**Background**

Switchboard builders feed motors and sub-boards from three horizontal busbars. Each feeder needs fuses and a hand-operated means of switching it off. We need a three-pole fuse switch disconnector, 630 A, that mounts on the bars and takes NH3 blade fuses. The fuses are sold separately.

**Goals**

- One hand movement opens or closes all three poles and leaves a break that can be seen.
- Fuses are changed without tools, and voltage is checked at each fuse with the switch closed.
- The closed switch can be sealed.
- Cables leave below; the same parts also serve cables leaving above.
- Volume is 12,000 a year. The aim for manufacturing cost is 70 euros without fuses.

**Constraints**

- Busbars: 60 mm centres, 20 or 30 mm high, 5 to 10 mm thick. They are not drilled, and the switch is fixed from the front.
- Fuses: NH3 to IEC 60269-2. Blades are 6 x 32 mm and 150 mm over their ends. Bodies are up to 75 mm wide and long and reach 15 mm behind the blade. Contact clips stand 80 to 83 mm apart inside.
- Cables: M10 bolts for lugs up to 300 mm², tightened to 35 Nm.
- Size: at most 275 mm wide, 340 mm high and 170 mm deep in front of the bars.
- Mass: at most 5.5 kg without fuses, as one person holds it to the bars.
- Hand force: at most 400 N.
- Heat: at most 65 W at 630 A, without the fuses' own loss.
- Switching: 400 V AC-23B and 690 V AC-21B to IEC 60947-3. Insulation 800 V, impulse 8 kV.
- Protection: IP20 closed, IP10 open.
- Surroundings: indoor switchboard, -25 to +55 °C.

## Design

Positions below are x from the centreline, y up from the middle of the fuses and z forward from the base's front edge. The bars' front faces lie at z = -93.

## Letting the fuse do the switching

| Choice | Option | Result |
|---|---|---|
| Break | Separate switch blades, fixed fuses | Two more 36 mm contacts in line: 306 + 72 = 378 mm, over 340 |
| | **Fuses ride in the cover as moving contacts** | 306 mm high, no extra blades to pay for |
| Motion | Cover drawn straight out | Six jaws x 2 leaves x 190 N x 0.22 = 500 N, over 400 |
| | **Cover hinged at the bottom** | About 230 N at the handle |
| Handle | In front of the face | 93 + 45 + 30 for fingers + 16.5 = 185 mm deep, over 170 |
| | **Above the face, fingers behind it** | 151 mm deep |

The 190 N per leaf is my starting value for a 630 A contact; the temperature-rise test must confirm it. The handle lies 254.5 mm above the pivot, and the middles of the gripped blade ends 176 and 54 mm. The hand force is therefore 3 x 2 x 190 x 0.22 x (176 + 54) / 254.5 = 227 N, with greased silver.

Fuses 75 mm wide with a 3.2 mm partition between them fit a pitch of 82 mm, which gives a width of 250 mm.

## Swinging a square fuse out of a tight bay

The pivot is at y = -115, z = -26.5. The fuse's upper rear corner then swings on a radius of √(152.5² + 23²) = 154.2 mm and peaks at y = 39.2, just under 1 mm below the jaw guard. With the pivot at the front edge, the radius would be 160.3 mm and the corner would strike the guard.

Open slots in the cover's arms sit on two 10 mm studs, so the cover lifts off when open. During opening, jaw friction pushes the pivot end rearwards. Rims of 40 mm radius on the arms run on pads in the base and carry this load. The lower blades leave at about 40 degrees, where the rims leave their pads. At 70 degrees the arms lie on stops. The smallest break is then about 17 mm, from the lower blade to the jaw spring; the upper break is far larger.

## Copper between 65 W and 5.5 kg

The current path is 36 x 5 mm, or 180 mm² and 3.5 A/mm². Hot copper of this section loses 630² x 0.021 x 0.1 / 180 = 4.6 W per 100 mm. Straps and terminal bars carry current over about 470 mm, so they lose 22 W.

- At 3 mm thick they would lose 36 W. That lifts my estimate for the whole switch from 55 W to 69 W.
- At 10 mm thick their 1.4 kg doubles, and the switch weighs about 6.1 kg.

Terminal bars widen to 50 mm, which leaves 180 mm² beside their countersunk screws.

## Soft copper, hard spring

A jaw of springy copper alloy would conduct less well and cost more. I use soft copper leaves for current and a stainless clip for force. The same jaw and clip serve all six places.

The leaves stand back 5 mm from the jaw's inner edge, away from the swinging fuse and from fingers. They still overlap 28.5 mm of each blade's length. Just under the contact only 2 x 31 x 2.5 = 155 mm² remains, or 4.1 A/mm² over a short length.

## Hanging on undrilled bars

A steel hook straddles each strap and hangs over the bar's top edge. Its rear fingers are 28.5 mm high and pass the 30 mm gap between the tallest bars. An M6 screw at 3 Nm gives 3 / (0.15 x 0.006) = 3.3 kN. The force runs through metal only, because a plastic base in this path would creep. A disc spring holds the pressure as the joint settles, and a hardened pad spreads the screw's load.

Two clamps lie 26 and 29 mm beside their poles, so that the key passes the jaws once the shrouds are off. The middle clamp is reached through the empty fuse bay.

## Arc, fingers and voltage check

The upper blades leave first and draw the arc. Four steel plates per pole stand 8 mm in front of the jaw, in moulded chambers. Ducts turn the gas to the rear, away from the hand. Blade slots are 7 to 8 mm wide, too narrow for a finger.

A clear window over each fuse slides down 13 mm and brings two probe holes over the grip lugs. Two eyes with 3.2 mm holes stand through the closed cover for a seal.

## Materials and processes at 12,000 a year

This volume pays for moulds and dies. A thermoset housing would resist heat well but could not flex at the catches, and screws instead of catches would add cost.

| Piece | Material | Process and what it asks |
|---|---|---|
| Base, shrouds, cover, buttons | PA6-GF30 V0 | Injection moulding; thin ribbed walls, draft, slides for side openings |
| Windows | PC V0 | Injection moulding; polished tool, low snap strain |
| Jaws | Copper ETP, silvered | Progressive die; inner radius of one thickness |
| Straps, terminal bars | Copper ETP, tinned | Stamping; pegs half-sheared in the same tool |
| Jaw springs | Stainless 301 | Strip pierced, then folded |
| Hooks, lug and arc plates | S355, zinc | Stamping; hooks also tapped |
| Thrust pads | 23MnB4, zinc | Headed and hardened |
| Latch springs | Stainless 304 | Coiled wire |
| Marker card, rating label | Card, polyester film | Die cutting |

Bolts, set screws, tapping screws, nuts, strut nuts, conical washers and disc springs are bought.

## Order of assembly

1. Bolt each upper jaw to its strap; add disc spring, pad, hook and clamp screw. Screw these sets into the base from behind.
2. Drop in the terminal nuts. Screw in the terminal bars with their jaws, then add terminal bolts and jaw springs.
3. Push the arc plates into the upper shroud, then clip on both shrouds. Add card and label.
4. Fit buttons, latch springs, lug plates and windows to the cover.
5. Hang the open cover on its studs and close it.

For cables above, the base hangs the other way up, the hooks turn on their straps, and shrouds and cover change ends. The base has hinge studs at both ends for this.

## Check against the brief

| Target | Verdict |
|---|---|
| Size 275 x 340 x 170 mm | Met: 250 x 306 x 151 |
| Mass 5.5 kg | Met: 4.72 kg |
| Bars 5 to 10 mm, undrilled, fixed from the front | Met: hook takes 4 to 10 mm |
| NH3 body and blades | To be tested: the largest body clears the jaw guard by 0.8 mm, less play and tolerances. These must be summed first; if they use it up, the guard must be set back |
| Clips 80 to 83 mm apart | Missed at the leaves: 83 at the feet, 93 at the leaves. I ask the buyer whether 93 will do, as 28.5 mm of each blade is still gripped; if not, the leaves must reach in to 83 with only their front corners set back, and the guards be worked out anew |
| Hand force 400 N | To be tested; 230 N calculated for sliding. On closing, the blades also spread the leaves from 4.8 to 6 mm; this peak must be worked out, and the leaves given a slimmer lead-in if it passes 400 N |
| Heat 65 W | To be tested; 55 W estimated |
| Switching, insulation, impulse | To be tested |
| IP20 closed, IP10 open | To be tested |
| -25 to +55 °C | To be tested with the temperature rise |
| M10 terminals, 35 Nm | Bolt and trapped nut provided; torque on the plastic trap to be tested. Room for a 300 mm² lug isn't shown; its size must be checked against the 50 mm bar and the 41 mm cable entry |
| One movement, visible break | Met: one handle carries all three fuses, and the smallest break is about 17 mm |
| Tool-free fuse change, voltage check, seal | Met by push-button latches, probe holes and sealing eyes; the check needs fuses with live grip lugs, which the instructions must call for |
| Cables below or above | Met by the layout; switching to be tested both ways up |
| 70 euros | Not costed, which must be done before tools are ordered; served by fuses as contacts, one jaw for six places and snapped shrouds |

I see these weak spots, and the first two must still be tested:

- Switching speed depends on the hand, as no spring drives the cover. A slow hand prolongs the arc, so the switching test must include slow openings; if they fail, the arc chambers must be widened for larger plates.
- The open cover has no parking notch, and a loaded cover can fall on its stops with an estimated 1.9 J; this needs a test. The instructions must have the handle held until the cover lies on its stops; if arms or stops crack in the test, they must be strengthened.
- With the cover open, the jaw guards offer no more than IP10.

The model below shows none of the changes that may follow. The slow openings and the fall of the loaded cover hold up its release; the buyer's answer must come before the jaw die and the shroud moulds are ordered.

design.py (build123d, millimetres) builds the pieces and their assembly, and ends with product, the parts list, where each made piece names the folder of its shop programs. Its other words: bodies: what moves as one, the first standing still; joins: how the copies of a body hold; joints: a tree, each at 0 in the pose drawn; holds_by: the pair that keeps a setting, or hand, or load; lifts_off: kept on by its weight, or free to be pulled out; stops: copies that meet at the end of a range; couples: gears, screws, belts and cables; followers: pushed along until they touch; springs: their two ends; order: each copy with the way it comes from, and how far; show: about six seconds of the product at work; stands: false if it is held, hung or bolted down; mounted: what a wall, door or bench holds; part_of: the larger machine; limbs: a latch, tab or flap that bends as part of its piece; yearly: how many are made in a year; spec: the ratings, loads, sizes and flows of such a product; turn: leaves its place by turning; tools: tool points with their payload. Part 1 of 2:

FILE: design.py
"""Pieces are drawn as seen from the front: x across, y up from the middle of the fuses,
z forward from the front edge of the base."""
from functools import cache
from math import cos, radians, sin, tan

from build123d import *


HALF, HEIGHT, MIDDLE = 125, 306, 138.5
POLES = (-82, 0, 82)
WALL, THIN, PLAY, DRAFT = 2.5, 1.8, 0.3, 0.55
SLOPE = tan(radians(DRAFT))
M6, M6_PITCH, M8, M8_PITCH, M8_CLEAR, FIX_HOLE, SINK = 6, 1, 8, 1.25, 9, 5.5, 11

# Busbars 20 or 30 wide and 4 to 10 thick at 60 centres; a hook is 28.5 high, and passes between two bars.
# For cables from above, the hooks are turned on their straps, the base hangs the other way up, and shrouds and cover change ends.
BARS, BAR_EDGE, BAR_FACE = (60, 0, -60), 12, -93  # the clamp screws, and each bar's top edge above its screw
LANES = (26, 0, -29)  # each clamp from its pole, so that the key passes the jaws
CLAMPS = [(p + lane, bar) for p, lane, bar in zip(POLES, LANES, BARS)]
HOOK_T, HOOK_R, HOOK_IN, HOOK_BACK, HOOK_LOW, HOOK_TIP, HOOK_TOP = 6, 6, 18.5, 12, -17, -4.5, 24
HOOK_LIFT, HOOK_GAP, HOOK_TRAVEL, CLAMP_SCREW = 7.3, 10.3, 6.5, 20
DISC_D, DISC_BORE, DISC_T, DISC_H = 25, 12.2, 1.5, 2.05  # disc spring DIN 2093 A 25: 3.4 kN at 0.49 of travel
PAD_D, PAD_T, PAD_CUP, PAD_SPIGOT = 16, 2.5, 1, 1.3
HOOK_OPEN = DISC_H + PAD_T - HOOK_LIFT  # unscrewed this far, the hook meets the thrust pad

# Contacts, IEC 60269-2 NH3 base: clips 80 +3 apart; blades 6 x 32, their lower edge 60 behind the face of the lug plates.
# The leaves are formed 6 apart and closed by their spring, which alone presses them on the blade, with 190 N each.
# Leaves and studs are coated with contact grease; the handle then takes about 230 N.
JAW_IN, JAW_W, JAW_T, JAW_GAP, JAW_FREE = 41.5, 36, 2.5, 4.8, -0.9  # each leg is bent 0.9 degrees less than it sits
JAW_Y, JAW_FOOT, JAW_HALF = JAW_IN + JAW_W / 2, -55.5, 14
LEAF_X, LEG_X = (JAW_GAP + JAW_T) / 2, JAW_HALF - JAW_T / 2
JAW_SIDE = [(LEG_X, JAW_FOOT + JAW_T / 2), (LEG_X, -41), (LEAF_X, -24), (LEAF_X, -7), (LEAF_X + 2, -3.8)]
LEAF_BACK, LEAF_TAPER = 5, (8, 2)  # from just under their knees the leaves stand back from the swinging fuse and from fingers
KEY_D, KEY_H, KEY_Y = 5, 1.5, 12
PEG_D, PEG_H, PEG_Y, PEG_Z = 4, 0.7, LEAF_BACK / 2, -15.5
CLIP_T, CLIP_W, CLIP_R, CLIP_TIP, CLIP_KNEE, CLIP_BACK = 1.5, 14, 6, -6, 6, 28  # the spring bears on the leaves with its knees
CLIP_X, CLIP_FREE = JAW_GAP / 2 + JAW_T + CLIP_T / 2, 2.8  # each leg is bent 2.8 degrees further than it sits
NUT, WASHER_T = (20, 34, 6), 2  # a strut nut, and conical washers DIN 6796
CU_W, CU_T, CU_R = 36, 5, 5  # 180 mm2
CU_BACK, FOOT_FRONT = JAW_FOOT - CU_T, BAR_FACE + CU_T
SCREW_TOP = FOOT_FRONT + DISC_H + PAD_T - PAD_CUP + CLAMP_SCREW
HEAD_LOW, HEAD_TOP, HEAD_FIX, FIX_X, CRANK, FOOT_FIX, FOOT_END = 38, 100, 91, 9, 28, -24, -33
FEET = [(x, y + FOOT_FIX) for x, y in CLAMPS[1:]]  # the two long straps are screwed to the base at their feet too
TERMINAL_W, TERMINAL_FIX, TERMINAL_Y, TERMINAL_END = 50, (15.5, -94), -109, -124  # 180 mm2 remain beside its screws
STRAP_SCREWS = [(p + s * FIX_X, HEAD_FIX) for p in POLES for s in (-1, 1)]
BAR_SCREWS = [(p + s * TERMINAL_FIX[0], TERMINAL_FIX[1]) for p in POLES for s in (-1, 1)]

# Base
BASE_END, BASE_BACK, RIM_END, RIM_STEP, FLOOR_END = 127.5, -74, 124.5, -25, 124
INSIDE, FLOOR, LOW_FLOOR, FLOOR_STEP = HALF - 2, JAW_FOOT + WALL, CU_BACK, -JAW_IN + PLAY
PARTITION_X, PARTITION_TOP, BAY = 41, 25, 39.8
GROOVES, GROOVE_W, GROOVE_DEEP = [-11 - 6 * i for i in range(8)], 2.4, 0.6
VENTS, VENT_L = [16.8 * (i - 2.5) for i in range(6)], 13.5
CATCH_Y, CATCH_Z, CATCH_D, CATCH_LEDGE = 118.5, -15, 5, 1.8
SQUARE_Y, SQUARES = 74.5, (-5, -23.5, -34, -64)
NOTCH, NOTCH_Z, FIN_Y, FIN_X, FIN_BACK = (50.5, 57), -63, 33.5, 84, -91
RAIL_X, RAIL_END, LOW_RIB, TOP_RIB = 110, 72, -98.5, 104
PILOT, BOLT_CUP, NUT_TRAP, TIP_CUP, SCREW_SEAT = 15, 7.8, 8.7, 23.5, SCREW_TOP + 0.5

# Hinge: slotted arms on round studs, which the base has at both ends. While blades are in the jaws, the arms' rims run on pads that keep them on.
# The pivot lies so deep that a fuse body 75 long and 18 under its blade swings inside the bay.
PIVOT, OPEN, STOP_TILT = (-115, -26.5), 70, 10
STUD_D, HUB, RIM, STOP, NECK_R = 10, 14, 40, (25, 35), 40.5
THROAT_R, TOE_R, HEEL_R = 3, 2, 6  # between throat and heel, each arm bears the fall of the loaded cover on its stop
ARM_X, ARM_END, ARM_BACK, STUD_X, CHEEK_PAD, WELL = (114.5, 120.3), -47, -72, 115.7, 121.2, BASE_BACK + WALL

# Shrouds
UPPER_END, LOWER_END, STEP, STEP_Z, SHROUD_BACK, SPUR = 163.5, 134.5, 5, -19.5, -93, 4
CHANNEL, CHANNEL_LIP, SHROUD_X = (25.5, 37.5), -31, 122.3
LOWER_EDGE = 45  # the lower shroud slopes back from the swinging fuses to here
GUARD_X, GUARD_END, GUARD_KNEE, GUARD_BACK, GRILLE = 17.5, 53, -28, -52, (23, 30.5)
BLADE_SLOT, SLOT_BACK = 3.5, -36
ENTRY_X, SCORE_X, OUTER_SCORE, SCORES = 20.5, 13.5, 108.5, [-24.5 - 10.5 * i for i in range(4)]
HOOD_X, HOOD_END, HOOD_TOP, HOOD_FLOOR = 14, 102, 22.5, 2
ARC_X, ARC_IN, ARC_END, ARC_T, ARC_BARB, ARC_PLATES = 11.5, 44, 86, 1.5, 1.1, [5.8 + 4.2 * i for i in range(4)]  # 8 from the jaw
BLADE_SWEEP = 90  # the lower blades swing out this far down
EYE_X, EYE_Y, EYE_Z = 100.5, 74, 49
CARD_AT, CARD = (-96, -113.5), (34, 14, 0.5)
LABEL_AT, LABEL, DIMPLE = (87, -109), (52, 30, 0.2), (0, -116)

# Cover
COVER_X, COVER_LOW, COVER_BACK, FACE, KINK, BEVEL = 122.2, -90.5, 2.5, 45, 59.5, 4
UNDER, CHEEK_IN, DETENT_ROOT = FACE - WALL, ARM_X[1], 58
GRIP_Y, GRIP_Z, GRIP_D, RIB_D, RIB_PITCH, RIBS = 139.5, 50, 14.5, 16.5, 5.63, 21
GRIP_TOP, RECESS_X, RECESS_Y, RECESS_Z = 144, 85.5, 95.5, 51.5
RINGS, FLUTES, CHEEK_VENT = ((87, 19), (-51, 19)), [39 - 5.6 * i for i in range(7)], -72.5
PANE_X, PANE_LOW, PANE_BACK, PANE_TRAVEL = 21, -87, UNDER + PLAY, 13
RUNNERS, RUNNER_L = ((52.5, 37), (-69, -52.5)), 5  # barb and root of each sprung runner
TAB_X, TAB_ROOT, TAB_TIP, NUB, SEAL = (11, 18), -52.5, -74, 1.1, (-6.3, -76)

# Fuse seats, IEC 60269-2 NH3: grip lugs 62 apart inside and 68 +-2.5 outside, necks 6 wide, heads 9 to 11 high.
# The upper lug locates the fuse, between the end of its slot and the latch; the lower slot takes the tolerance.
LUG_IN, LUG_T, LUG_SLOT, SEAT_TOP, SEAT_BACK, PLATE_T = 31, 3, 3.3, -14.5, 25.5, 1.5
UPPER_SLOT, LOWER_SLOT, NOSE = 30, -38, (34.2, 32.7)
SEAT_X, THROAT, MOUTH = 18.7, 6, 15
UPPER_SCREWS, LOWER_SCREW = [(12.5, 41), (14, 63.5)], (11.5, -41)
PLATE_HOLE, PLATE_SINK, PLATE_HEAD = 4.2, 6.4, 5.5  # the heads lie under the face, so that the fuse slides past them
BUTTON_Y, BUTTON_D, ROCKER, ROCKER_FRONT, PRESS = 64.5, 9.5, (54, 38), 40, 13
ARCH_Y, ARCH_R = BUTTON_Y - 1.5, 8  # button and arch stand clear above the window
SPRING_D, SPRING_WIRE, SPRING_L, SPRING_FREE = 5.5, 0.6, 17.5, 22


def rect(x0, x1, y0, y1):
    return [(x0, y0), (x1, y0), (x1, y1), (x0, y1)]


def both(side):
    """The whole of a symmetric outline, from its right side."""
    return [(-x, y) for x, y in reversed(side)] + list(side)


def pair(right):
    return [right, right.mirror(Plane.YZ)]


def four(corner):
    return pair(corner) + pair(corner.mirror(Plane.XZ))


def drafted(sketch, amount, mode=Mode.ADD, angle=DRAFT):
    """Extrudes a sketch, narrowing it by the draft."""
    plane = sketch.workplanes[0]
    way = plane.z_dir * amount
    blocks = [Solid.extrude(face, way) for face in sketch.sketch.faces()]
    if angle:
        blocks = [b.draft(b.faces() - b.faces().filter_by(plane), Plane(plane.origin, z_dir=way), angle) for b in blocks]
    add(blocks, mode=mode)


def wall(outline, root, tip, mode=Mode.ADD, angle=DRAFT):
    """A drafted wall or pocket from z = root to z = tip."""
    with BuildSketch(Plane.XY.offset(root)) as plan:
        Polygon(*outline, align=None)
    drafted(plan, tip - root, mode, angle)


def across(outline, x0, x1, mode=Mode.ADD):
    """A side view (y, z), extruded from x0 to x1."""
    with BuildSketch(Plane.YZ.offset(x0)) as side:
        Polygon(*outline, align=None)
    extrude(side.sketch, x1 - x0, dir=(1, 0, 0), mode=mode)


def posts(places, d, root, tip, mode=Mode.ADD, angle=DRAFT):
    """Round bosses or holes, d across at the root."""
    with BuildSketch(Plane.XY.offset(root)) as plan:
        with Locations(*places):
            Circle(d / 2)
    drafted(plan, tip - root, mode, angle)


def countersinks(places, d, sink, face, depth, flip=180):
    """Holes countersunk from z = face: the rear one, or with no flip the front."""
    with Locations(*[Location((x, y, face), (flip, 0, 0)) for x, y in places]):
        CounterSinkHole(d / 2, sink / 2, depth, 90)


def half_shears(places, d, height, back, front):
    """Pegs pushed out of the front of a sheet."""
    posts(places, d, front, front + height, angle=0)
    posts(places, d, back, back + height, CUT, 0)


def keys(y):
    """The two pegs that line up the jaw at y on its bar."""
    return [(0, y - KEY_Y), (0, y + KEY_Y)]


def strip(plane, path, thickness, radius, width):
    """Sheet metal bent along its middle line."""
    with BuildSketch(plane) as section:
        with BuildLine():
            FilletPolyline(*path, radius=radius + thickness / 2)
        trace(line_width=thickness)
    extrude(section.sketch, width / 2, both=True)


def swung(y, z, angle):
    """The point (y, z) from the pivot, turned about it."""
    a = radians(angle)
    return PIVOT[0] + y * cos(a) - z * sin(a), PIVOT[1] + y * sin(a) + z * cos(a)


def opened(along, off):
    """The point of the closed cover that lies so far along and off the stop's face, counted from the pivot, when it is open."""
    return swung(along, off, STOP_TILT - OPEN)


def rim(angle):
    return swung(RIM, 0, angle)


CUT, KEEP = Mode.SUBTRACT, Mode.INTERSECT
KEEPER = rect(TAB_X[0], 16.5, TAB_TIP - PANE_TRAVEL - 0.2, TAB_TIP - PANE_TRAVEL + 4)  # the catch drops in here when the window is down
SEAT_POCKETS = [rect(-PANE_X, -17.3, y, y + 3.7) for y in (-22, 38.4)]
STOP_FACE = [swung(along, HUB, STOP_TILT) for along in STOP]
WALL_LINE = [(INSIDE + (BASE_BACK - 2 * JAW_FOOT) * -SLOPE, BASE_BACK), (INSIDE + JAW_FOOT * SLOPE, JAW_FOOT), (INSIDE, 0)]


@cache
def hinge_windows():
    """Openings in the floor behind the pivot stud and the stop."""
    with BuildPart() as windows:
        for (y0, z0), (y1, z1) in ([swung(s * STUD_D / 2, 0, 0) for s in (-1, 1)], [(y, z + 1) for y, z in STOP_FACE]):
            flare = PLAY + (z0 - BASE_BACK) * tan(radians(2.2))
            across([(y0 - PLAY, z0), (y1 + PLAY, z1), (y1 + flare, BASE_BACK), (y0 - flare, BASE_BACK)], 100, HALF)
        with BuildSketch(Plane.XZ):
            Polygon((STUD_X - 3.5, BASE_BACK), (CHEEK_PAD + 0.6, BASE_BACK), (CHEEK_PAD - 0.1, 0), (STUD_X - 0.5, 0), align=None)
        extrude(amount=BASE_END, both=True, mode=KEEP)
    return windows.part


@cache
def hinge_well():
    """The room in the floor for a hinge arm."""
    with BuildPart() as well:
        across([(-BASE_END, FLOOR), (-BASE_END + 1.5, WELL), (-69.5, WELL), (-51, FLOOR)], RAIL_X, HALF)
        wall(rect(RAIL_X + 1.1, SHROUD_X, -LOWER_END, 0), FLOOR, WELL, KEEP)
    return well.part


@cache
def make_base():
    with BuildPart() as side:
        with BuildSketch(Plane.XZ):
            Polygon(*WALL_LINE, (HALF, 0), (HALF, BASE_BACK), align=None)
        extrude(amount=BASE_END, both=True)
        for y in (FIN_Y, -FIN_Y):  # fins over the gaps between the busbars
            wall(rect(FIN_X, INSIDE + 0.6, y - 1.1, y + 1.1), JAW_FOOT, FIN_BACK)
        with BuildSketch(Plane.YZ.offset(HALF)):
            with Locations(*[(0, z) for z in GROOVES]):
                Rectangle(2 * BASE_END, GROOVE_W)
        extrude(amount=-GROOVE_DEEP, mode=CUT)
        with BuildSketch(Plane.YZ.offset(HALF)):  # vents, catch holes, steps and notches
            with Locations(*[(y, z) for y in VENTS for z in GROOVES]):
                SlotOverall(VENT_L, GROOVE_W)
            for s in (1, -1):
                with Locations((s * CATCH_Y, CATCH_Z)):
                    Circle(CATCH_D / 2)
                    Polygon(*rect(-2, 2, CATCH_LEDGE, CATCH_D), align=None, mode=CUT)
                with Locations(*[(s * SQUARE_Y, z) for z in SQUARES]):
                    Rectangle(6, 3.6)
                Polygon(*rect(s * RIM_END, s * BASE_END, RIM_STEP, 0)[::s], align=None)
                Polygon(*rect(s * NOTCH[0], s * NOTCH[1], BASE_BACK, NOTCH_Z)[::s], align=None)
        extrude(amount=-4, mode=CUT)
    (y0, z0), (y1, z1) = STOP_FACE
    with BuildPart() as hinge:  # pivot stud and stop, both cored
        with BuildSketch(Plane.YZ.offset(STUD_X)):
            with Locations(PIVOT):
                Circle(STUD_D / 2)
            Polygon((y0, z0), (y1, z1), (y1 - 0.1, -3.2), (y1 - 2.3, 0), (y0 + 0.1, 0), align=None)
        extrude(amount=INSIDE + 0.6 - STUD_X)
        wall(rect(STUD_X - 1, HALF, PIVOT[0] - 1.1, PIVOT[0] + 1.1), PIVOT[1] - STUD_D / 2, PIVOT[1] + 2, CUT)
        wall(rect(STUD_X - 1, CHEEK_PAD - 1, y0 + 3.5, y0 + 5.3), 0, -4, CUT)
    with BuildPart() as pad:  # under the arm's rim
        wall(rect(STUD_X - 1, INSIDE, PIVOT[0] + 8, PIVOT[0] + 12), WELL, FLOOR)
        with Locations(Location((STUD_X, *PIVOT), (0, 90, 0))):
            Cylinder(RIM + PLAY, 20, mode=CUT)
    with BuildPart() as cheek:  # the wall is thickened at the hinge, clear of the shroud's plate and catch
        across([(-FLOOR_END + 0.5, WELL), (-FLOOR_END + 1.1, -20), (-114, -20), (-113.7, -WALL - PLAY), (y0 + 1, -WALL - PLAY), (y0 + 1.1, 0), (-79.5, 0), (-78.7, WELL)], 0, HALF)
        wall(rect(CHEEK_PAD, INSIDE + 0.6, -BASE_END, 0), 0, WELL, KEEP, -DRAFT)
    terminals, bolts = [(p, TERMINAL_Y) for p in POLES], [(p, -JAW_Y) for p in POLES]
    under = [(FLOOR_END, JAW_FOOT), (FLOOR_STEP + WALL + 0.2, JAW_FOOT), (FLOOR_STEP + WALL, LOW_FLOOR - WALL), (-FLOOR_END, LOW_FLOOR - WALL)]
    hook_stop = FOOT_FRONT + HOOK_LIFT + HOOK_T + HOOK_TRAVEL
    with BuildPart() as rail:  # with the troughs of the hinge arms, and the ribs that brace them
        across([(FLOOR_END, JAW_FOOT), (FLOOR_END, LOW_FLOOR - WALL), (FLOOR_END - 0.2, BASE_BACK), (68.5, BASE_BACK), (50, JAW_FOOT)], 0, HALF)
        wall(rect(RAIL_X - 1.1, INSIDE + 0.6, 0, BASE_END), JAW_FOOT, BASE_BACK, KEEP)
        mirror(about=Plane.XZ)
        wall(rect(RAIL_X - 1.1, RAIL_X + 1.1, LOW_RIB - 2, RAIL_END), JAW_FOOT, BAR_FACE + PLAY)
        for x, y in ((-5, LOW_RIB), (FIN_X, TOP_RIB)):
            wall(rect(x, INSIDE + 0.4, y - 1.1, y + 1.1), JAW_FOOT, FIN_BACK)
        with BuildSketch(Plane.XZ):
            Polygon((INSIDE - 0.5, BASE_BACK), (RAIL_X + 2, BAR_FACE), (HALF, BAR_FACE), (HALF, BASE_BACK), align=None)
        extrude(amount=BASE_END, both=True, mode=CUT)
        across(under + both([(FLOOR_END, 0)]), -HALF, HALF, CUT)
    with BuildPart() as base:
        # Partition, raised between the fuses, and stepped floor
        wall(rect(PARTITION_X - 1.6, PARTITION_X + 1.6, -FLOOR_END, FLOOR_END), LOW_FLOOR, PARTITION_TOP)
        across(under + both([(BAY - 4, PARTITION_TOP), (BAY - 1, -WALL), (FLOOR_END, -WALL)]), 0, HALF, KEEP)
        across(under + [(-FLOOR_END, LOW_FLOOR), (FLOOR_STEP, LOW_FLOOR), (FLOOR_STEP + 0.2, FLOOR), (FLOOR_END, FLOOR)], 0, INSIDE)
        wall(rect(0, 15, FLOOR_END, BASE_END), JAW_FOOT, FLOOR, angle=0)  # gate tab
        wall(rect(27, 29, FLOOR_STEP + 1.5, FLOOR_END), JAW_FOOT, BASE_BACK)  # barrier between the straps
        # Cross ribs, and a rail that leans on the bars under load
        wall(rect(-5, RAIL_X + 0.6, TOP_RIB - 1.1, TOP_RIB + 1.1), FLOOR, RIM_STEP)
        add(rail.part)
        mirror(about=Plane.YZ)
        for p in POLES:  # the upper jaws stand through the floor
            wall(rect(p - JAW_HALF - PLAY, p + JAW_HALF + PLAY, JAW_IN - PLAY, JAW_IN + JAW_W + PLAY), FLOOR, JAW_FOOT, CUT, 0)
            for s in (1, -1):  # ribs guide the terminal bars
                x = p + s * (CU_W / 2 + 1.2)
                wall(rect(x - 1, x + 1, FLOOR_STEP - 10, FLOOR_STEP + 1), LOW_FLOOR, JAW_FOOT)
        # Screw bosses, cups for the jaw bolts, nut traps and seats of the clamp screws
        posts(STRAP_SCREWS, 10, FLOOR, JAW_FOOT + PILOT + 2)
        posts(STRAP_SCREWS, 3.9, JAW_FOOT, JAW_FOOT + PILOT, CUT)
        posts(BAR_SCREWS, 10, LOW_FLOOR - WALL, LOW_FLOOR - PILOT - 2)
        posts(BAR_SCREWS, 3.9, LOW_FLOOR, LOW_FLOOR - PILOT, CUT)
        for foot, floor in zip(FEET, (FLOOR, LOW_FLOOR)):
            posts([foot], 10.5, floor - WALL, FOOT_FRONT)
            posts([foot], 5.5, floor, FOOT_FRONT + PILOT + 2, CUT)
        posts(FEET, 3.9, FOOT_FRONT, FOOT_FRONT + PILOT, CUT)
        for d, depth in ((22.5, WALL + THIN), (19.5, BOLT_CUP + 1.7)):
            posts(bolts, d, LOW_FLOOR - WALL, LOW_FLOOR - depth)
        for d, depth in ((19, WASHER_T + PLAY), (16, BOLT_CUP)):
            posts(bolts, d, LOW_FLOOR, LOW_FLOOR - depth, CUT)
        for flats, d, start, grow, mode in ((21, 15, WALL, 2, Mode.ADD), (16.5, 11, 0, 0, CUT)):
            with BuildSketch(Plane.XY.offset(LOW_FLOOR - start), mode=Mode.PRIVATE) as plan:
                with Locations(*terminals):
                    RegularPolygon(flats / 2, 6, major_radius=False)
            drafted(plan, start - NUT_TRAP - grow, mode)
            posts(terminals, d, LOW_FLOOR - 8, LOW_FLOOR - TIP_CUP - grow, mode)
        posts(CLAMPS[:2], 10.5, JAW_FOOT, hook_stop)
        posts(CLAMPS[2:], 10.5, LOW_FLOOR - WALL, hook_stop)
        posts(CLAMPS[2:], 10.5, LOW_FLOOR, FLOOR + 6)
        posts(CLAMPS, M6 + 0.7, hook_stop, SCREW_SEAT, CUT)
        posts(CLAMPS, 4.6, FLOOR + 6, SCREW_SEAT, CUT)
        add(four(hinge_well()), mode=CUT)
        add(pair(side.part) + four(cheek.part) + four(pad.part))
        add(four(hinge_windows()), mode=CUT)
        add(four(hinge.part))
    return base.part


@cache
def shroud_room(end):
    """The hollow behind a shroud's end wall, right half."""
    inner, tongue, low, high = HALF - THIN, SHROUD_X - 1, end - STEP - THIN, end - THIN
    with BuildPart() as room:
        wall(rect(-5, tongue, RIM_END - 5, low), SHROUD_BACK, -WALL)
        wall(rect(-5, CHANNEL[0] - 0.8, RIM_END, high), SHROUD_BACK, STEP_Z - WALL)
        x = CHANNEL[1] + 0.8
        side = [(x, RIM_END), (tongue, RIM_END), (tongue, BASE_END + 1), (inner, LOWER_END - THIN)]
        if end > LOWER_END:
            wall(side + [(inner, low), (x, low)], SHROUD_BACK, -WALL)
            side.append((inner, high))
        wall(side + [(x, high)], SHROUD_BACK, STEP_Z - WALL)
    return room.part


def entry_slits(end):
    """Vent slits of the three cable entries."""
    with BuildPart() as slits:
        with Locations(*[(p + s * SCORE_X, end - 2, -73) for p in POLES for s in (1, -1)], (OUTER_SCORE, end - 2, -74), (-OUTER_SCORE, end - 2, -74)):
            Box(1.8, 4, 13)
    return slits.part


def guard_face(edge):
    return [(edge, 0), (BAY + 0.25, GUARD_KNEE), (BAY, GUARD_BACK)]


def jaw_guard(edge):
    """A shield between jaw and fuse, and on each side a grille for the draught along the pole."""
    with BuildPart() as room:
        across([(max(edge + 1.2, JAW_IN + 0.7), -WALL), (JAW_IN - 0.2, -31), (JAW_IN - 0.45, GUARD_BACK), (JAW_Y, GUARD_BACK), (JAW_Y, -WALL)], -GUARD_X, GUARD_X)
        wall(rect(THIN - GUARD_X, GUARD_X - THIN, 0, JAW_Y), GUARD_BACK, -WALL, KEEP)
    with BuildPart() as guard:
        across(guard_face(edge) + [(JAW_Y, GUARD_BACK), (JAW_Y, 0)], -CU_W, CU_W)
        wall(rect(-GUARD_X, GUARD_X, 0, GUARD_END), 0, GUARD_BACK, KEEP)
        add(room.part, mode=CUT)
        for x in (s * x for x in GRILLE for s in (1, -1)):
            wall(rect(x - 1.1, x + 1.1, edge, GUARD_END), -WALL, GUARD_BACK)
    return guard.part


def shroud(end, edge):
    """What both shrouds share: front plate, end wall with cable entries, rims, jaw guards and catches."""
    rim, step, barb = RIM_END + PLAY, end - STEP, CATCH_Z + CATCH_LEDGE - 0.15
    with BuildPart() as part:
        across([(rim, 0), (step - PLAY, 0), (step, STEP_Z), (end, STEP_Z), (end, SHROUD_BACK), (BASE_END + PLAY, SHROUD_BACK),
                (BASE_END + PLAY, RIM_STEP + PLAY), (rim, RIM_STEP + PLAY)], 0, HALF)
        across(rect(rim, BASE_END + 1, FIN_BACK, 0), 0, SHROUD_X)  # tongue inside the base wall
        add(shroud_room(end), mode=CUT)
        slot_x, slot_y = ARM_X[0] - 0.5, -COVER_LOW + WALL  # the cover's arms pass beside the plate
        wall([(0, edge), (slot_x, edge), (slot_x, slot_y), (SHROUD_X, slot_y), (SHROUD_X, rim), (0, rim)], 0, -WALL, angle=0)
        wall(rect(SHROUD_X - 1.6, SHROUD_X, CATCH_Y - 3.5, CATCH_Y + 3.5), -WALL, CATCH_Z - 4)  # catch arm and barb
        with BuildSketch(Plane.XZ.offset(-CATCH_Y)):
            Polygon((SHROUD_X - 0.4, CATCH_Z - 3.5), (INSIDE + 0.6, CATCH_Z + 0.6), (INSIDE + 0.6, barb), (SHROUD_X - 0.4, barb), align=None)
        extrude(amount=1.5, both=True)
        a, b = CHANNEL  # T-slot and socket for a terminal cover
        with BuildSketch(Plane.XZ.offset(-end), mode=Mode.PRIVATE) as channel:
            Polygon(*rect(a + 1.9, b - 1.9, SHROUD_BACK + WALL, 0), align=None)
        drafted(channel, STEP, CUT, 1)
        wall(rect(a, b, step, end - 1.2), STEP_Z, CHANNEL_LIP, CUT)
        wall(rect(112.5, 119.5, step, step + 2.2), STEP_Z, STEP_Z - WALL, CUT, 0)
        with BuildSketch(Plane.ZX.offset(end), mode=Mode.PRIVATE) as spur:
            with Locations((-67, a + 0.6)):
                Rectangle(7, 2.2)
        drafted(spur, SPUR, angle=4)
        mirror(about=Plane.YZ)
        with Locations(*[(p, 0) for p in POLES]):
            add(jaw_guard(edge))
        with BuildSketch(Plane.XZ.offset(-end)):  # score lines, along which the cable entries are cut out
            for p in POLES:
                with Locations(*[(p + x, (STEP_Z + SHROUD_BACK) / 2) for x in (-ENTRY_X, -SCORE_X, SCORE_X, ENTRY_X)]):
                    Rectangle(1, STEP_Z - SHROUD_BACK)
                with Locations(*[(p, z) for z in SCORES]):
                    Rectangle(19, 1.2)
            for s in (1, -1):
                with Locations((s * OUTER_SCORE, -59)):
                    Rectangle(1, 68)
                with Locations(*[(s * x, -84) for x in (112.5, 116.5, 120.5)]):
                    Rectangle(1, 14)
        extrude(amount=0.7, mode=CUT)
        with Locations(*[(p + x, end - STEP / 2, STEP_Z) for p in POLES for x in (-ENTRY_X, ENTRY_X)]):
            Box(1, STEP, 1.4, mode=CUT)
        add(entry_slits(end), mode=CUT)
    return part.part


def blade_slots(end):
    """A slot for each fuse blade."""
    with BuildPart() as slots:
        for p in POLES:
            wall(rect(p - BLADE_SLOT, p + BLADE_SLOT, BAY - 2, end), SLOT_BACK, HOOD_TOP, angle=-DRAFT)
    return slots.part


@cache
def chute_rooms():
    """Arc chambers: a channel too narrow for a finger, with a groove for each plate."""
    with BuildPart() as room:
        with BuildSketch(Plane.ZX.offset(BAY), mode=Mode.PRIVATE) as mouth:
            Polygon(*rect(HOOD_FLOOR - 1, HOOD_TOP - 2, -4.6, 4.6), align=None)
        drafted(mouth, ARC_END + WALL + 1 - BAY)
        with BuildSketch(Plane.ZX.offset(BAY), mode=Mode.PRIVATE) as mouth:
            with Locations(*[(z, 0) for z in ARC_PLATES]):
                Rectangle(ARC_T + 1.1, 2 * ARC_X + 1.3)
        drafted(mouth, ARC_END - BAY)
    return [Pos(p, 0) * room.part for p in POLES]


@cache
def chute_ducts():
    """Ducts that turn each chamber's gas to the rear, between the partitions and away from the hand."""
    with BuildPart() as duct:
        across([(JAW_IN + 1, -WALL), (JAW_IN + 1.2, HOOD_FLOOR), (ARC_END + WALL, HOOD_FLOOR), (ARC_END + WALL + PLAY, HOOD_TOP - 2),
                (HOOD_END, HOOD_TOP - 2), (HOOD_END, -WALL)], -HOOD_X, HOOD_X)
        wall(rect(WALL - HOOD_X, HOOD_X - WALL, 0, HOOD_END - WALL), -WALL, HOOD_TOP, KEEP)
    return [Pos(p, 0) * duct.part for p in POLES]


@cache
def make_upper_shroud():
    with BuildPart() as eye:  # sealing eye
        with BuildSketch(Plane.YZ.offset(EYE_X)):
            Polygon((EYE_Y - 10, 0), (EYE_Y + 8, 0), (EYE_Y + 3.2, 38), (EYE_Y + 3, EYE_Z + 4), (EYE_Y - 4.6, EYE_Z + 4), (EYE_Y - 4.8, 38), align=None)
            fillet(vertices().group_by(Axis.Y)[-1], 3.6)
            with Locations((EYE_Y - 0.8, EYE_Z)):
                Circle(1.6, mode=CUT)
        extrude(amount=3, both=True)
        wall(rect(EYE_X - 1.8, EYE_X + 1.8, 0, RIM_END), 0, EYE_Z + 5, KEEP)
        wall(rect(EYE_X, EYE_X + 10, EYE_Y - 2.2, EYE_Y + 0.6), 0, UNDER - 1)  # rib against knocks
    with BuildPart() as upper:
        add(shroud(UPPER_END, BAY))
        add(pair(eye.part))
        frame = RECESS_X  # the closed cover rests on this frame
        wall(both([(frame - 2, 140.5), (frame - 2, 105), (frame, 105), (frame, 142.5)]), 0, COVER_BACK)
        for p in POLES:  # hoods of the arc chutes
            wall(rect(p - HOOD_X, p + HOOD_X, BAY, HOOD_END), 0, HOOD_TOP)
            for x in (p - HOOD_X, p + HOOD_X):  # notches for the barbs of the plates
                wall(rect(x - 2.3, x + 2.3, ARC_IN - 0.4, ARC_IN + 3), HOOD_TOP, HOOD_FLOOR + 2, CUT)
        for x in (-PARTITION_X, PARTITION_X):  # barriers between the poles, up to the cover's ribs
            wall(rect(x - 1.1, x + 1.1, BAY + 1.5, TOP_RIB), 0, PARTITION_TOP)
        add(chute_rooms() + chute_ducts(), mode=CUT)
        add(blade_slots(JAW_IN + JAW_W), mode=CUT)
    return upper.part


def card_windows():
    """Openings behind the two tabs that keep the marker card."""
    with BuildPart() as windows:
        with Locations(*[(CARD_AT[0], CARD_AT[1] + s * (CARD[1] / 2 - 0.5), -WALL) for s in (1, -1)]):
            Box(22, 1.6, 2 * (WALL - 0.8))
    return windows.part


@cache
def make_lower_shroud():
    with BuildPart() as turned:
        add(shroud(LOWER_END, LOWER_EDGE))
        for p in POLES:  # finger guards beside the blade slots
            wall(rect(p - BLADE_SLOT - WALL, p + BLADE_SLOT + WALL, LOWER_EDGE + 3, BLADE_SWEEP - 3), 0, 6)
        for x in (-PARTITION_X, PARTITION_X):  # tabs over the partitions, one of which takes the gate
            wall(rect(x - 2.2, x + 2.2, BAY, LOWER_EDGE), 0, -WALL, angle=0)
        add(blade_slots(BLADE_SWEEP), mode=CUT)
    with BuildPart() as lower:
        add(turned.part, rotation=(0, 0, 180))
        with Locations(*[(p + SEAL[0], -80) for p in POLES]):  # ribbed lugs behind the cover's posts
            wall([(-4, -6), (2, -6), (2, 4), (0, 6), (-4, 6), (-4, 3.5), (-0.5, 3.5), (-0.5, 1), (-4, 1), (-4, -1), (-0.5, -1), (-0.5, -3.5), (-4, -3.5)], 0, 20)
        with BuildSketch():  # card pocket
            with Locations(CARD_AT):
                Rectangle(CARD[0] + 2 * PLAY, CARD[1] + 2 * PLAY)
                with GridLocations(0, CARD[1] - 1, 1, 2):
                    Rectangle(22, 1.6, mode=CUT)
        extrude(amount=-1.4, mode=CUT)
        add(card_windows(), mode=CUT)
        wall(rect(-SHROUD_X, SHROUD_X, -RIM_END - 1, -RIM_END - PLAY), 0, -0.4, CUT, 0)
        posts([(CARD_AT[0] + CARD[0] / 2, CARD_AT[1])], 3, 0, -1.4, CUT, 0)  # nail notch
        posts([DIMPLE], 9, 0, -0.8, CUT, 70)  # dimple with its pip
        posts([DIMPLE], 2.5, -0.8, -0.1, angle=15)
    return lower.part


def recess(grow, half, root, tip):
    """The finger recess behind the handle; grown by a wall, its back."""
    with BuildPart() as scoop:
        with BuildSketch(Plane.YZ):
            with BuildLine():
                lip = COVER_BACK + WALL - grow
                floor = ThreePointArc((RECESS_Y - 1.3 * grow, RECESS_Z), (107.5 - 1.1 * grow, 32), (113 - grow, 9))
                blend = RadiusArc(floor @ 1, (117, lip), -4 - grow)
                Polyline(blend @ 1, (160, lip), (160, 70), (RECESS_Y - 1.3 * grow - 16, 70), floor @ 0)
            make_face()
        extrude(amount=HALF)
        wall(rect(-5, half, 0, 170), root, tip, KEEP)
    return scoop.part


@cache
def cover_room():
    """The hollow behind the cover's face, right half."""
    with BuildPart() as room:
        with BuildSketch(Plane.YZ):
            with BuildLine():
                bow = ThreePointArc((KINK + 3, UNDER), (RECESS_Y, RECESS_Z - WALL), (133, 53))
                Polyline(bow @ 1, (133.3, 43), (160, 43), (160, ARM_BACK), (-135, ARM_BACK), (-135, COVER_BACK), (COVER_LOW + WALL, COVER_BACK),
                         (COVER_LOW + 3, 39), (COVER_LOW + 5, UNDER), bow @ 0)
            make_face()
        extrude(amount=HALF)
        wall(rect(-5, CHEEK_IN + 0.5, -140, 170), ARM_BACK, 60, KEEP)  # clears fuses 75 wide
        add(recess(WALL, RECESS_X + 2.5, 70, -5), mode=CUT)
        for x, y in ((ARM_X[0], ARM_END - 8), (ARM_X[0] + WALL, ARM_END)):  # root of the hinge arm, thinner at its edge
            wall(rect(x, HALF, -140, y), FACE, ARM_BACK, CUT)
        wall(rect(PARTITION_X - 1.3, PARTITION_X + 1.3, COVER_LOW, 112), 55, PARTITION_TOP + 1, CUT)  # rib over the partition
    return room.part


def seat(outline, screws):
    """A fuse seat, cored from behind, with bosses for its lug plate."""
    with BuildPart() as part:
        wall(outline, UNDER, SEAT_BACK)
        with BuildSketch(Plane.XY.offset(SEAT_BACK), mode=Mode.PRIVATE) as hollow:
            Polygon(*outline, align=None)
            offset(amount=-1.6, kind=Kind.INTERSECTION)
        drafted(hollow, UNDER - 2 - SEAT_BACK, CUT)
        posts(screws, 6.8, UNDER - 1, SEAT_BACK)
        posts(screws, 2.4, SEAT_BACK, UNDER - 0.5, CUT)
        posts(screws, 3.8, SEAT_BACK, SEAT_BACK + 0.8, CUT, 0)
    return part.part


def pole_fittings():
    """All that stands behind one window."""
    edge = PANE_X + WALL
    with BuildPart() as fittings:
        add(seat([(7.5, 26.5), (14, 26.5), (15.5, 31.5), (SEAT_X, 31.5), (SEAT_X, 49.5), (MOUTH, 49.5), (THROAT, 39.5), (THROAT, 29.5)], UPPER_SCREWS))
        add(seat([(-0.8, -50), (15.5, -50), (15.5, -42.5), (edge, -42.5), (edge, SEAT_TOP), (10.5, SEAT_TOP), (THROAT, -23), (THROAT, -37), (7, -39.5), (-0.8, -39.5)], [LOWER_SCREW]))
        wall(rect(ARCH_R + 1, 17.8, KINK + PLAY, 67.3), FACE - 1, UNDER - 2)  # root of the boss beside the button
        wall(rect(17.3, edge, 31.5, 36.5), UNDER, SEAT_BACK)
        wall(rect(19, edge + 1, 33, 35), SEAT_BACK, UNDER - 2, CUT)
        wall(rect(MOUTH, SEAT_X, 48.5, KINK + 2), UNDER, SEAT_BACK)  # bearing of the release button
        with BuildSketch(Plane.YZ.offset(14)):
            with Locations(ROCKER):
                Circle(2.2)
                Polygon((-2.2, 0), (-2.4, -14), (2.4, -14), (2.2, 0), align=None)
        extrude(amount=6, mode=CUT)
        wall([(15.5, 16), (18.5, 16), (18.5, 19), (edge, 19), (edge, 21.5), (18.5, 21.5), (18.5, 25), (15.5, 25)], UNDER, SEAT_BACK + 3)
        mirror(about=Plane.YZ)
        wall(both([(1.2, 20), (1.2, 24), (edge, 24), (edge, 26.9)]), UNDER, SEAT_BACK)
        wall(rect(-18.5, -16, -15, -12.5), UNDER, SEAT_BACK)
        for pocket in SEAT_POCKETS:
            wall(pocket, UNDER, UNDER - 1.1, CUT, 0)
        for y, h, back in ((12.5, 1, 29), (2.5, 2.2, SEAT_BACK), (-6, 1, 29)):  # clips for a fuse monitor
            wall(rect(-22, -18.5, y - h, y + h), UNDER, back)
        with BuildSketch(Plane.XY.offset(UNDER), mode=Mode.PRIVATE) as plan:  # sealing post, and the keeper of the window's catch
            Polygon(*rect(-10.2, -2.4, COVER_LOW + 2.5, -72), align=None)
            fillet(vertices().group_by(Axis.Y)[-1], 3.5)
            with Locations(SEAL):
                Circle(1.8, mode=CUT)
            Polygon(*rect(-8, -4.6, -85, -80.5), align=None, mode=CUT)
            Polygon(*rect(9, 18.5, COVER_LOW + 2.5, -81), align=None)
            Polygon(*KEEPER, align=None, mode=CUT)
            Polygon(*rect(13, 15.5, -82, TAB_TIP), align=None)
        drafted(plan, -12)
    return fittings.part


@cache
def window_opening():
    with BuildPart() as opening:
        wall(rect(-PANE_X, PANE_X, COVER_LOW - 1, KINK), FACE + WALL, UNDER, angle=0)
        for pocket in (KEEPER, *SEAT_POCKETS):
            wall(pocket, UNDER, UNDER - NUB - 0.5, angle=0)
        with BuildSketch(Plane.XY.offset(FACE + 3), mode=Mode.PRIVATE) as arch:
            with Locations((0, ARCH_Y)):
                Circle(ARCH_R)
            Polygon(*rect(-ARCH_R, ARCH_R, KINK - 3, ARCH_Y), align=None)
        drafted(arch, ROCKER_FRONT - FACE - 3)
    return opening.part


@cache
def make_cover():
    ribs = [RIB_PITCH * (i + 0.5) for i in range(RIBS)]
    with BuildPart() as rib:
        with BuildSketch():
            Polygon((-1.3, 0), (1.3, 0), (1.1, RIB_D / 2), (-1.1, RIB_D / 2), align=None)
            fillet(vertices().group_by(Axis.Y)[-1], 0.5)
        revolve(axis=Axis.X)
    with BuildPart() as cover:
        with BuildSketch(Plane.YZ):
            with BuildLine():
                bow = ThreePointArc((KINK, FACE), (RECESS_Y, RECESS_Z), (132, 55.5))
                top = Polyline(bow @ 1, (GRIP_TOP, 54.5), (GRIP_TOP, 43))
                scoop = ThreePointArc(top @ 1, (129.5, 24), (RIM_END, COVER_BACK))
                low = Polyline(scoop @ 1, (COVER_LOW, COVER_BACK), (COVER_LOW + 0.5, 39))
                corner = RadiusArc(low @ 1, (PANE_LOW + 1, FACE), 7)
                Line(corner @ 1, bow @ 0)
            make_face()
        extrude(amount=COVER_X)
        with BuildSketch(Plane.YZ.offset(ARM_X[0]), mode=Mode.PRIVATE) as arm:  # hinge arm
            with BuildLine():
                throat = RadiusArc((COVER_LOW + 3, COVER_BACK + 1), opened(STOP[1] + 4.5, HUB), NECK_R)
                hub = Polyline(throat @ 1, opened(-5, HUB), opened(-3.5, -8.5), rim(245))
                track = ThreePointArc(hub @ 1, rim(270), rim(293))
                Polyline(track @ 1, (-95, WELL + 0.5), (-72, WELL + 0.5), (ARM_END - 1, -48), (ARM_END - 1, COVER_BACK + 1), throat @ 0)
            make_face()
            for corner, radius in ((throat @ 1, THROAT_R), (hub @ 1, TOE_R), (track @ 1, HEEL_R)):
                fillet(vertices().sort_by_distance(corner)[0], radius)
            with Locations(swung(-STUD_D / 2, 0, -OPEN)):
                SlotCenterToCenter(STUD_D, STUD_D + 0.4, rotation=-OPEN, mode=CUT)
        drafted(arm, ARM_X[1] - ARM_X[0])
        with BuildSketch(Plane.YZ.offset(COVER_X)):  # detent tongue
            Polygon((DETENT_ROOT - 9, COVER_BACK), (DETENT_ROOT - 5, -9), (SQUARE_Y + 4, -9), (SQUARE_Y + 4, 1), (DETENT_ROOT, 1), (DETENT_ROOT, COVER_BACK), align=None)
        extrude(amount=-4)
        add(cover_room(), mode=CUT)
        add(recess(0, RECESS_X, 70, -5), mode=CUT)
        with BuildSketch(Plane.XZ.offset(-SQUARE_Y)):  # detent
            Polygon((COVER_X, SQUARES[0] - 2.6), (INSIDE + 0.4, SQUARES[0] - 0.3), (INSIDE + 0.4, SQUARES[0] + 1.2), (COVER_X, SQUARES[0] + 2.4), align=None)
        extrude(amount=2, both=True)
        for y, z in ((COVER_LOW - 1, FACE), (KINK, FACE), (120, FACE + 13.5)):  # bevel along the face, running out at the handle
            with BuildSketch(Plane.XZ.offset(-y)):
                Polygon((COVER_X - BEVEL, z), (COVER_X, z - BEVEL / 2), (COVER_X, FACE + 20), (COVER_X - BEVEL, FACE + 20), align=None)
        loft(ruled=True, mode=CUT)
        wall(rect(RECESS_X + 1, CHEEK_IN + 1, 110, 112.4), 52, COVER_BACK)  # shuts the horn of the handle
        with BuildSketch(Plane.YZ.offset(COVER_X)):  # fluted cheek
            with Locations(*[(-17.5, z) for z in FLUTES]):
                SlotOverall(137, 2.6)
        extrude(amount=-0.8, mode=CUT)
        with BuildSketch(Plane.YZ.offset(COVER_X), mode=Mode.PRIVATE) as vents:
            with Locations(*[(CHEEK_VENT, z) for z in FLUTES]):
                SlotOverall(26, 2)
        drafted(vents, -8, CUT)
        with BuildSketch(Plane.YZ.offset(CHEEK_IN)):  # round sockets, and the end of the handle
            with Locations(*RINGS):
                Circle(7.3)
            with Locations((GRIP_Y, GRIP_Z)):
                Circle(RIB_D / 2)
        extrude(amount=HALF - 1 - CHEEK_IN)
        fillet(edges().group_by(Axis.X)[-1], 0.6)
        with BuildSketch(Plane.YZ.offset(HALF - 1)):
            with Locations((GRIP_Y, GRIP_Z)):
                Circle(6.3)
                Rectangle(14, 1.2, mode=CUT)
                Rectangle(1.2, 14, mode=CUT)
                Circle(3.2)
            with Locations(*RINGS):
                Circle(5)
        extrude(amount=-3, mode=CUT)
        with BuildSketch(Plane.YZ.offset(HALF)):
            with Locations(*RINGS):
                Circle(2.5)
        extrude(amount=-7, mode=CUT)
        wall(rect(EYE_X - 2.1, EYE_X + 2.1, EYE_Y - 5.7, EYE_Y + 5.8), FACE + 5, UNDER, CUT)
        posts([(EYE_X, EYE_Y)], 12, FACE + 5, FACE + 1.2, CUT, 40)
        with Locations((0, GRIP_Y, GRIP_Z)):  # handle
            Cylinder(GRIP_D / 2, RECESS_X + 1.2, rotation=(0, 90, 0), align=(Align.CENTER, Align.CENTER, Align.MIN))
            with Locations(*[(x, 0) for x in ribs]):
                add(rib.part)
        with BuildSketch(Plane.XZ.offset(-GRIP_TOP - 4), mode=Mode.PRIVATE) as pockets:  # cored between its ribs
            for i in range(RIBS + 1):
                x = RIB_PITCH * i
                Polygon(*rect(x - 1.5, x + 1.5, GRIP_Z - 4.3, GRIP_Z + (4.3 if x < RECESS_X else 2.8)), align=None)
        drafted(pockets, 12, CUT, 1)
        across([(130, 43), (133.3, 43), (133, 53), (130, 52.5)], RECESS_X + 2.4, CHEEK_IN - 0.7, CUT)  # flush inside the horn
        mirror(about=Plane.YZ)
        with BuildSketch(Plane.XY.offset(FACE - 0.2), mode=Mode.PRIVATE) as collars:  # collars round the buttons
            with Locations(*[(p, ARCH_Y) for p in POLES]):
                Circle(ARCH_R + THIN)
            Polygon(*rect(-HALF, HALF, 0, KINK), align=None, mode=CUT)
        drafted(collars, ROCKER_FRONT - FACE + 0.2)
        across([(61, FACE - 0.3), (79.5, FACE + 3.2), (79.5, FACE + 6), (61, FACE + 6)], -29, -26, CUT)  # shallow recess
        posts([(p, ARCH_Y) for p in POLES], 2 * ARCH_R + 4, FACE + 4, FACE, CUT, 30)  # bevel round each arch
        with Locations(*[(p, 0) for p in POLES]):
            add(window_opening(), mode=CUT)
            add(pole_fittings())
    return cover.part


PANE = rect(-PANE_X + PLAY, PANE_X - PLAY, PANE_LOW, KINK)


@cache
def make_window():
    edge = PANE_X - PLAY
    with BuildPart() as window:
        for y, _ in RUNNERS:  # barbed runners behind the cover's face
            with BuildSketch(Plane.XZ.offset(-y)):
                Polygon((edge - 1.1, PANE_BACK), (edge - 1.1, UNDER - 2.5), (edge, UNDER - 2.5), (edge + 0.9, UNDER - 0.8), (edge + 0.9, UNDER - 0.2),
                        (edge, UNDER - 0.2), (edge, PANE_BACK), align=None)
            extrude(amount=RUNNER_L / 2, both=True)
        mirror(about=Plane.YZ)
        wall(PANE, PANE_BACK, FACE, angle=0)
        wall(rect(-edge, edge, PANE_LOW, PANE_LOW + 1.5), FACE, FACE + 1.5)  # finger lip
        wall(rect(edge - 3, edge, SEAT_TOP + PANE_TRAVEL, SEAT_TOP + PANE_TRAVEL + 2), PANE_BACK, UNDER - 2, angle=0)  # stop
        tab = sum(TAB_X) / 2
        with BuildSketch(Plane.XY.offset(FACE)):  # grip ring and bar, press spot, arrow and seal guide
            for x, y, d in ((0, -46, 12), (tab, -58.5, 6)):
                with Locations((x, y)):
                    Circle(d / 2)
                    Circle(d * 0.36, mode=CUT)
            Polygon(*rect(-8.5, 8.5, -40, -39), align=None)
            with Locations((tab, -66)):
                Polygon((0, -2.3), (2, 0), (1, 0), (1, 2), (-1, 2), (-1, 0), (-2, 0), align=None)
            with Locations((SEAL[0], SEAL[1] + 2.5)):
                Polygon(*both([(2.4, 0), (2.4, 4), (1.2, 4), (1.2, 1.2)]), align=None)
        extrude(amount=0.6)
        with BuildSketch(Plane.XY.offset(FACE)):  # slits that let the runners and the catch spring
            for y, root in RUNNERS:
                way = 1 if y > root else -1
                tip = y + way * RUNNER_L / 2
                Polygon((edge - 2.7, root), (edge - 1.7, root), (edge - 1.7, tip), (edge, tip), (edge, tip + way), (edge - 2.7, tip + way), align=None)
            mirror(about=Plane.YZ)
            Polygon(*rect(TAB_X[0] - 1, TAB_X[1] + 1, TAB_TIP - 1, TAB_ROOT), align=None)
            Polygon(*rect(*TAB_X, TAB_TIP, TAB_ROOT), align=None, mode=CUT)
        extrude(amount=PANE_BACK - FACE, mode=CUT)
        across([(TAB_TIP, PANE_BACK), (TAB_TIP + 1.2, UNDER - NUB), (TAB_TIP + 2, UNDER - NUB), (TAB_TIP + 3.3, PANE_BACK)], 12.5, 16)  # holds with about 5 N
        probes = [(0, s * (LUG_IN + LUG_T / 2) + PANE_TRAVEL) for s in (1, -1)]
        posts(probes + [SEAL], 2.3, FACE, PANE_BACK, CUT, 0)
        posts(probes, 6, FACE, FACE - 1.4, CUT, 50)
    return window.part

@cache
def make_release_button():
    """A rocker: pressing the button lifts the nose off the fuse's upper grip lug."""
    y, z = ROCKER
    reach = z - SEAT_BACK
    with BuildPart() as button:
        with BuildSketch(Plane.YZ):  # foot that rocks on the lug plate; its heel ends the stroke
            with Locations(ROCKER):
                Circle(reach - 0.1)
                Polygon((-3, 0), (-2, -reach), (3, -reach), (3, 0), align=None, mode=KEEP)
                a = radians(PRESS)
                heel = [(u * cos(a) + reach * sin(a), u * sin(a) - reach * cos(a)) for u in (0.5, 5)]
                Polygon((2, 0), *heel, (heel[1][0] + 0.4, 0), align=None)
        extrude(amount=12)
        wall(rect(7, 9, 0, 80), z, 0, KEEP)
        with BuildSketch(Plane.YZ.offset(12)):
            with Locations(ROCKER):
                Circle(2)
        extrude(amount=6.3)
        mirror(about=Plane.YZ)
        wall(both([(2, 40), (12, 49.5), (14.6, 51), (14.6, 56), (9.5, 62), (4, 73)]), z, ROCKER_FRONT, angle=0)
        tip, low = NOSE
        with BuildPart():  # pressed, all of the nose stands over 11 from the lug plate
            across([(tip + 0.1, low), (tip + 1.8, low), (42, 35), (50, 36.4), (51, z), (51, ROCKER_FRONT), (tip, ROCKER_FRONT), (tip, z)], -2, 2)
            wall(rect(-1.3, 1.3, 0, 80), ROCKER_FRONT, 0, KEEP)
        across([(tip, z), (43, ROCKER_FRONT), (tip, ROCKER_FRONT)], -MOUTH, MOUTH, CUT)  # and stays behind the window
        posts([(0, BUTTON_Y)], BUTTON_D, ROCKER_FRONT, FACE + 1, angle=2)
        fillet(edges().group_by(Axis.Z)[-1], 2.5)
        posts([(0, BUTTON_Y)], SPRING_D + 1.2, z, SEAT_BACK + SPRING_L, CUT, 4)
    return button.part


def lug_slot(end, mouth, *beyond):
    return both([(LUG_SLOT, end - PLAY), (LUG_SLOT, mouth - 2), (6.5, mouth + 1), *beyond])


@cache
def make_upper_lug_plate():
    with BuildPart() as plate:
        with BuildSketch(Plane.XY.offset(SEAT_BACK)):
            Polygon(*both([(SEAT_X, 24.5), (SEAT_X, 64.5), (14.5, 70)]), align=None)
            Polygon(*lug_slot(UPPER_SLOT, 39, (6.5, 48)), align=None, mode=CUT)
            fillet(vertices(), 1)
        extrude(amount=-PLATE_T)
        posts([(0, ROCKER[0])], PLATE_HOLE, SEAT_BACK, SEAT_BACK - PLATE_T, CUT, 0)  # pilot hole
        countersinks(both(UPPER_SCREWS), PLATE_HOLE, PLATE_SINK, SEAT_BACK - PLATE_T, PLATE_T)
        half_shears([(0, BUTTON_Y)], PEG_D, PEG_H, SEAT_BACK - PLATE_T, SEAT_BACK)  # spring seat
    return plate.part


@cache
def make_lower_lug_plate():
    """It covers the whole seat, so that the lug's shoulder meets no step."""
    with BuildPart() as plate:
        with BuildSketch(Plane.XY.offset(SEAT_BACK)):
            Polygon(*rect(-18, 18, -50, SEAT_TOP), align=None)
            Polygon(*lug_slot(LOWER_SLOT, -26, (6.5, -22), (10.5, SEAT_TOP)), align=None, mode=CUT)
            fillet(vertices(), 1)
        extrude(amount=-PLATE_T)
        posts([(0, LOWER_SLOT - 6)], PLATE_HOLE, SEAT_BACK, SEAT_BACK - PLATE_T, CUT, 0)  # pilot hole
        countersinks(both([LOWER_SCREW]), PLATE_HOLE, PLATE_SINK, SEAT_BACK - PLATE_T, PLATE_T)
    return plate.part


@cache
def make_latch_spring():
    with BuildPart() as spring:
        with BuildSketch():
            Circle(SPRING_D / 2)
            Circle(SPRING_D / 2 - SPRING_WIRE, mode=CUT)
        extrude(amount=SPRING_L)
    return spring.part


@cache
def make_arc_plate():
    """Pushed into its grooves until the barbs on its tapered legs spring into the hood's notches."""
    barb = [(ARC_X + ARC_BARB, ARC_IN), (ARC_X + ARC_BARB, ARC_IN + 1), (ARC_X, ARC_IN + 3.5)]
    with BuildPart() as plate:
        with BuildSketch():
            Polygon(*both([(2.5, 81), (6.5, 76), (9, ARC_IN), *barb, (ARC_X, ARC_END)]), align=None)
            fillet(vertices().filter_by_position(Axis.X, -7, 7), 3)
            fillet(vertices().filter_by(lambda v: abs(v.X) > 8), 0.2)
        extrude(amount=ARC_T / 2, both=True)
    return plate.part


@cache
def make_jaw():
    edge, (start, end) = -JAW_W / 2, LEAF_TAPER
    hip, knee = (Vector(x, 0, z) for x, z in JAW_SIDE[1:3])
    with BuildPart() as relief:
        with BuildSketch(Plane(knee, x_dir=knee - hip, z_dir=(knee - hip).cross(Vector(0, 1, 0)))):
            Polygon((-start, edge), (JAW_T, edge), (JAW_T, edge + LEAF_BACK), (-end, edge + LEAF_BACK), align=None)
        extrude(amount=2, both=True)
        across(rect(edge, edge + LEAF_BACK, knee.Z, 0), 0, JAW_HALF)
    with BuildPart() as jaw:
        strip(Plane.XZ, both(JAW_SIDE), JAW_T, JAW_T, JAW_W)
        add(pair(relief.part), mode=CUT)
        posts([(0, 0)], M8_CLEAR, JAW_FOOT, JAW_FOOT + JAW_T, CUT, 0)
        posts(keys(0), KEY_D + 0.2, JAW_FOOT, JAW_FOOT + JAW_T, CUT, 0)
        with Locations(Location((0, PEG_Y, PEG_Z), (0, 90, 0))):  # half-sheared pegs locate the spring
            Cylinder(PEG_D / 2, JAW_GAP + 2 * (JAW_T + PEG_H))
            Cylinder(PEG_D / 2, JAW_GAP + 2 * PEG_H, mode=CUT)
    return jaw.part


CLIP_PATH = both([(CLIP_X + 3.5, CLIP_BACK), (CLIP_X, CLIP_KNEE), (CLIP_X, CLIP_TIP)])


@cache
def make_jaw_spring():
    with BuildPart() as spring:
        strip(Plane.XY.offset(PEG_Z), CLIP_PATH, CLIP_T, CLIP_R, CLIP_W)
        with Locations(Location((0, 0, PEG_Z), (0, 90, 0))):
            Cylinder(PEG_D / 2 + 0.1, 4 * CLIP_X, mode=CUT)
    return spring.part


@cache
def make_jaw_nut():
    """Oblong, so that the jaw's legs keep it from turning."""
    with BuildPart() as nut:
        with BuildSketch():
            RectangleRounded(*NUT[:2], 2)
            Circle(M8 / 2, mode=CUT)
        extrude(amount=NUT[2])
    return nut.part


def strap_path(pole):
    """The middle line (y, z) from the jaw back to the busbar; the first strap doubles back."""
    y, bar = min(BARS[pole], 0) + CRANK, BARS[pole]
    end = bar + (FOOT_END if pole else 20)
    return [(HEAD_LOW, JAW_FOOT - CU_T / 2), (y, JAW_FOOT - CU_T / 2), (y, BAR_FACE + CU_T / 2), (end, BAR_FACE + CU_T / 2)]


def strap_head(pole):
    """Outline and holes (x, y, d) of the end that carries the jaw."""
    lane, half = LANES[pole], CU_W / 2
    holes = [(0, JAW_Y, M8_CLEAR), (FIX_X, HEAD_FIX, FIX_HOLE), (-FIX_X, HEAD_FIX, FIX_HOLE)] + [(lane, BARS[0], 12)] * (pole == 0)
    if not lane:
        return rect(-half, half, HEAD_LOW, HEAD_TOP), holes
    s = 1 if lane > 0 else -1
    return [(-s * half, HEAD_LOW), (lane + s * half, HEAD_LOW), (lane + s * half, 68), (s * half, HEAD_TOP), (-s * half, HEAD_TOP)], holes
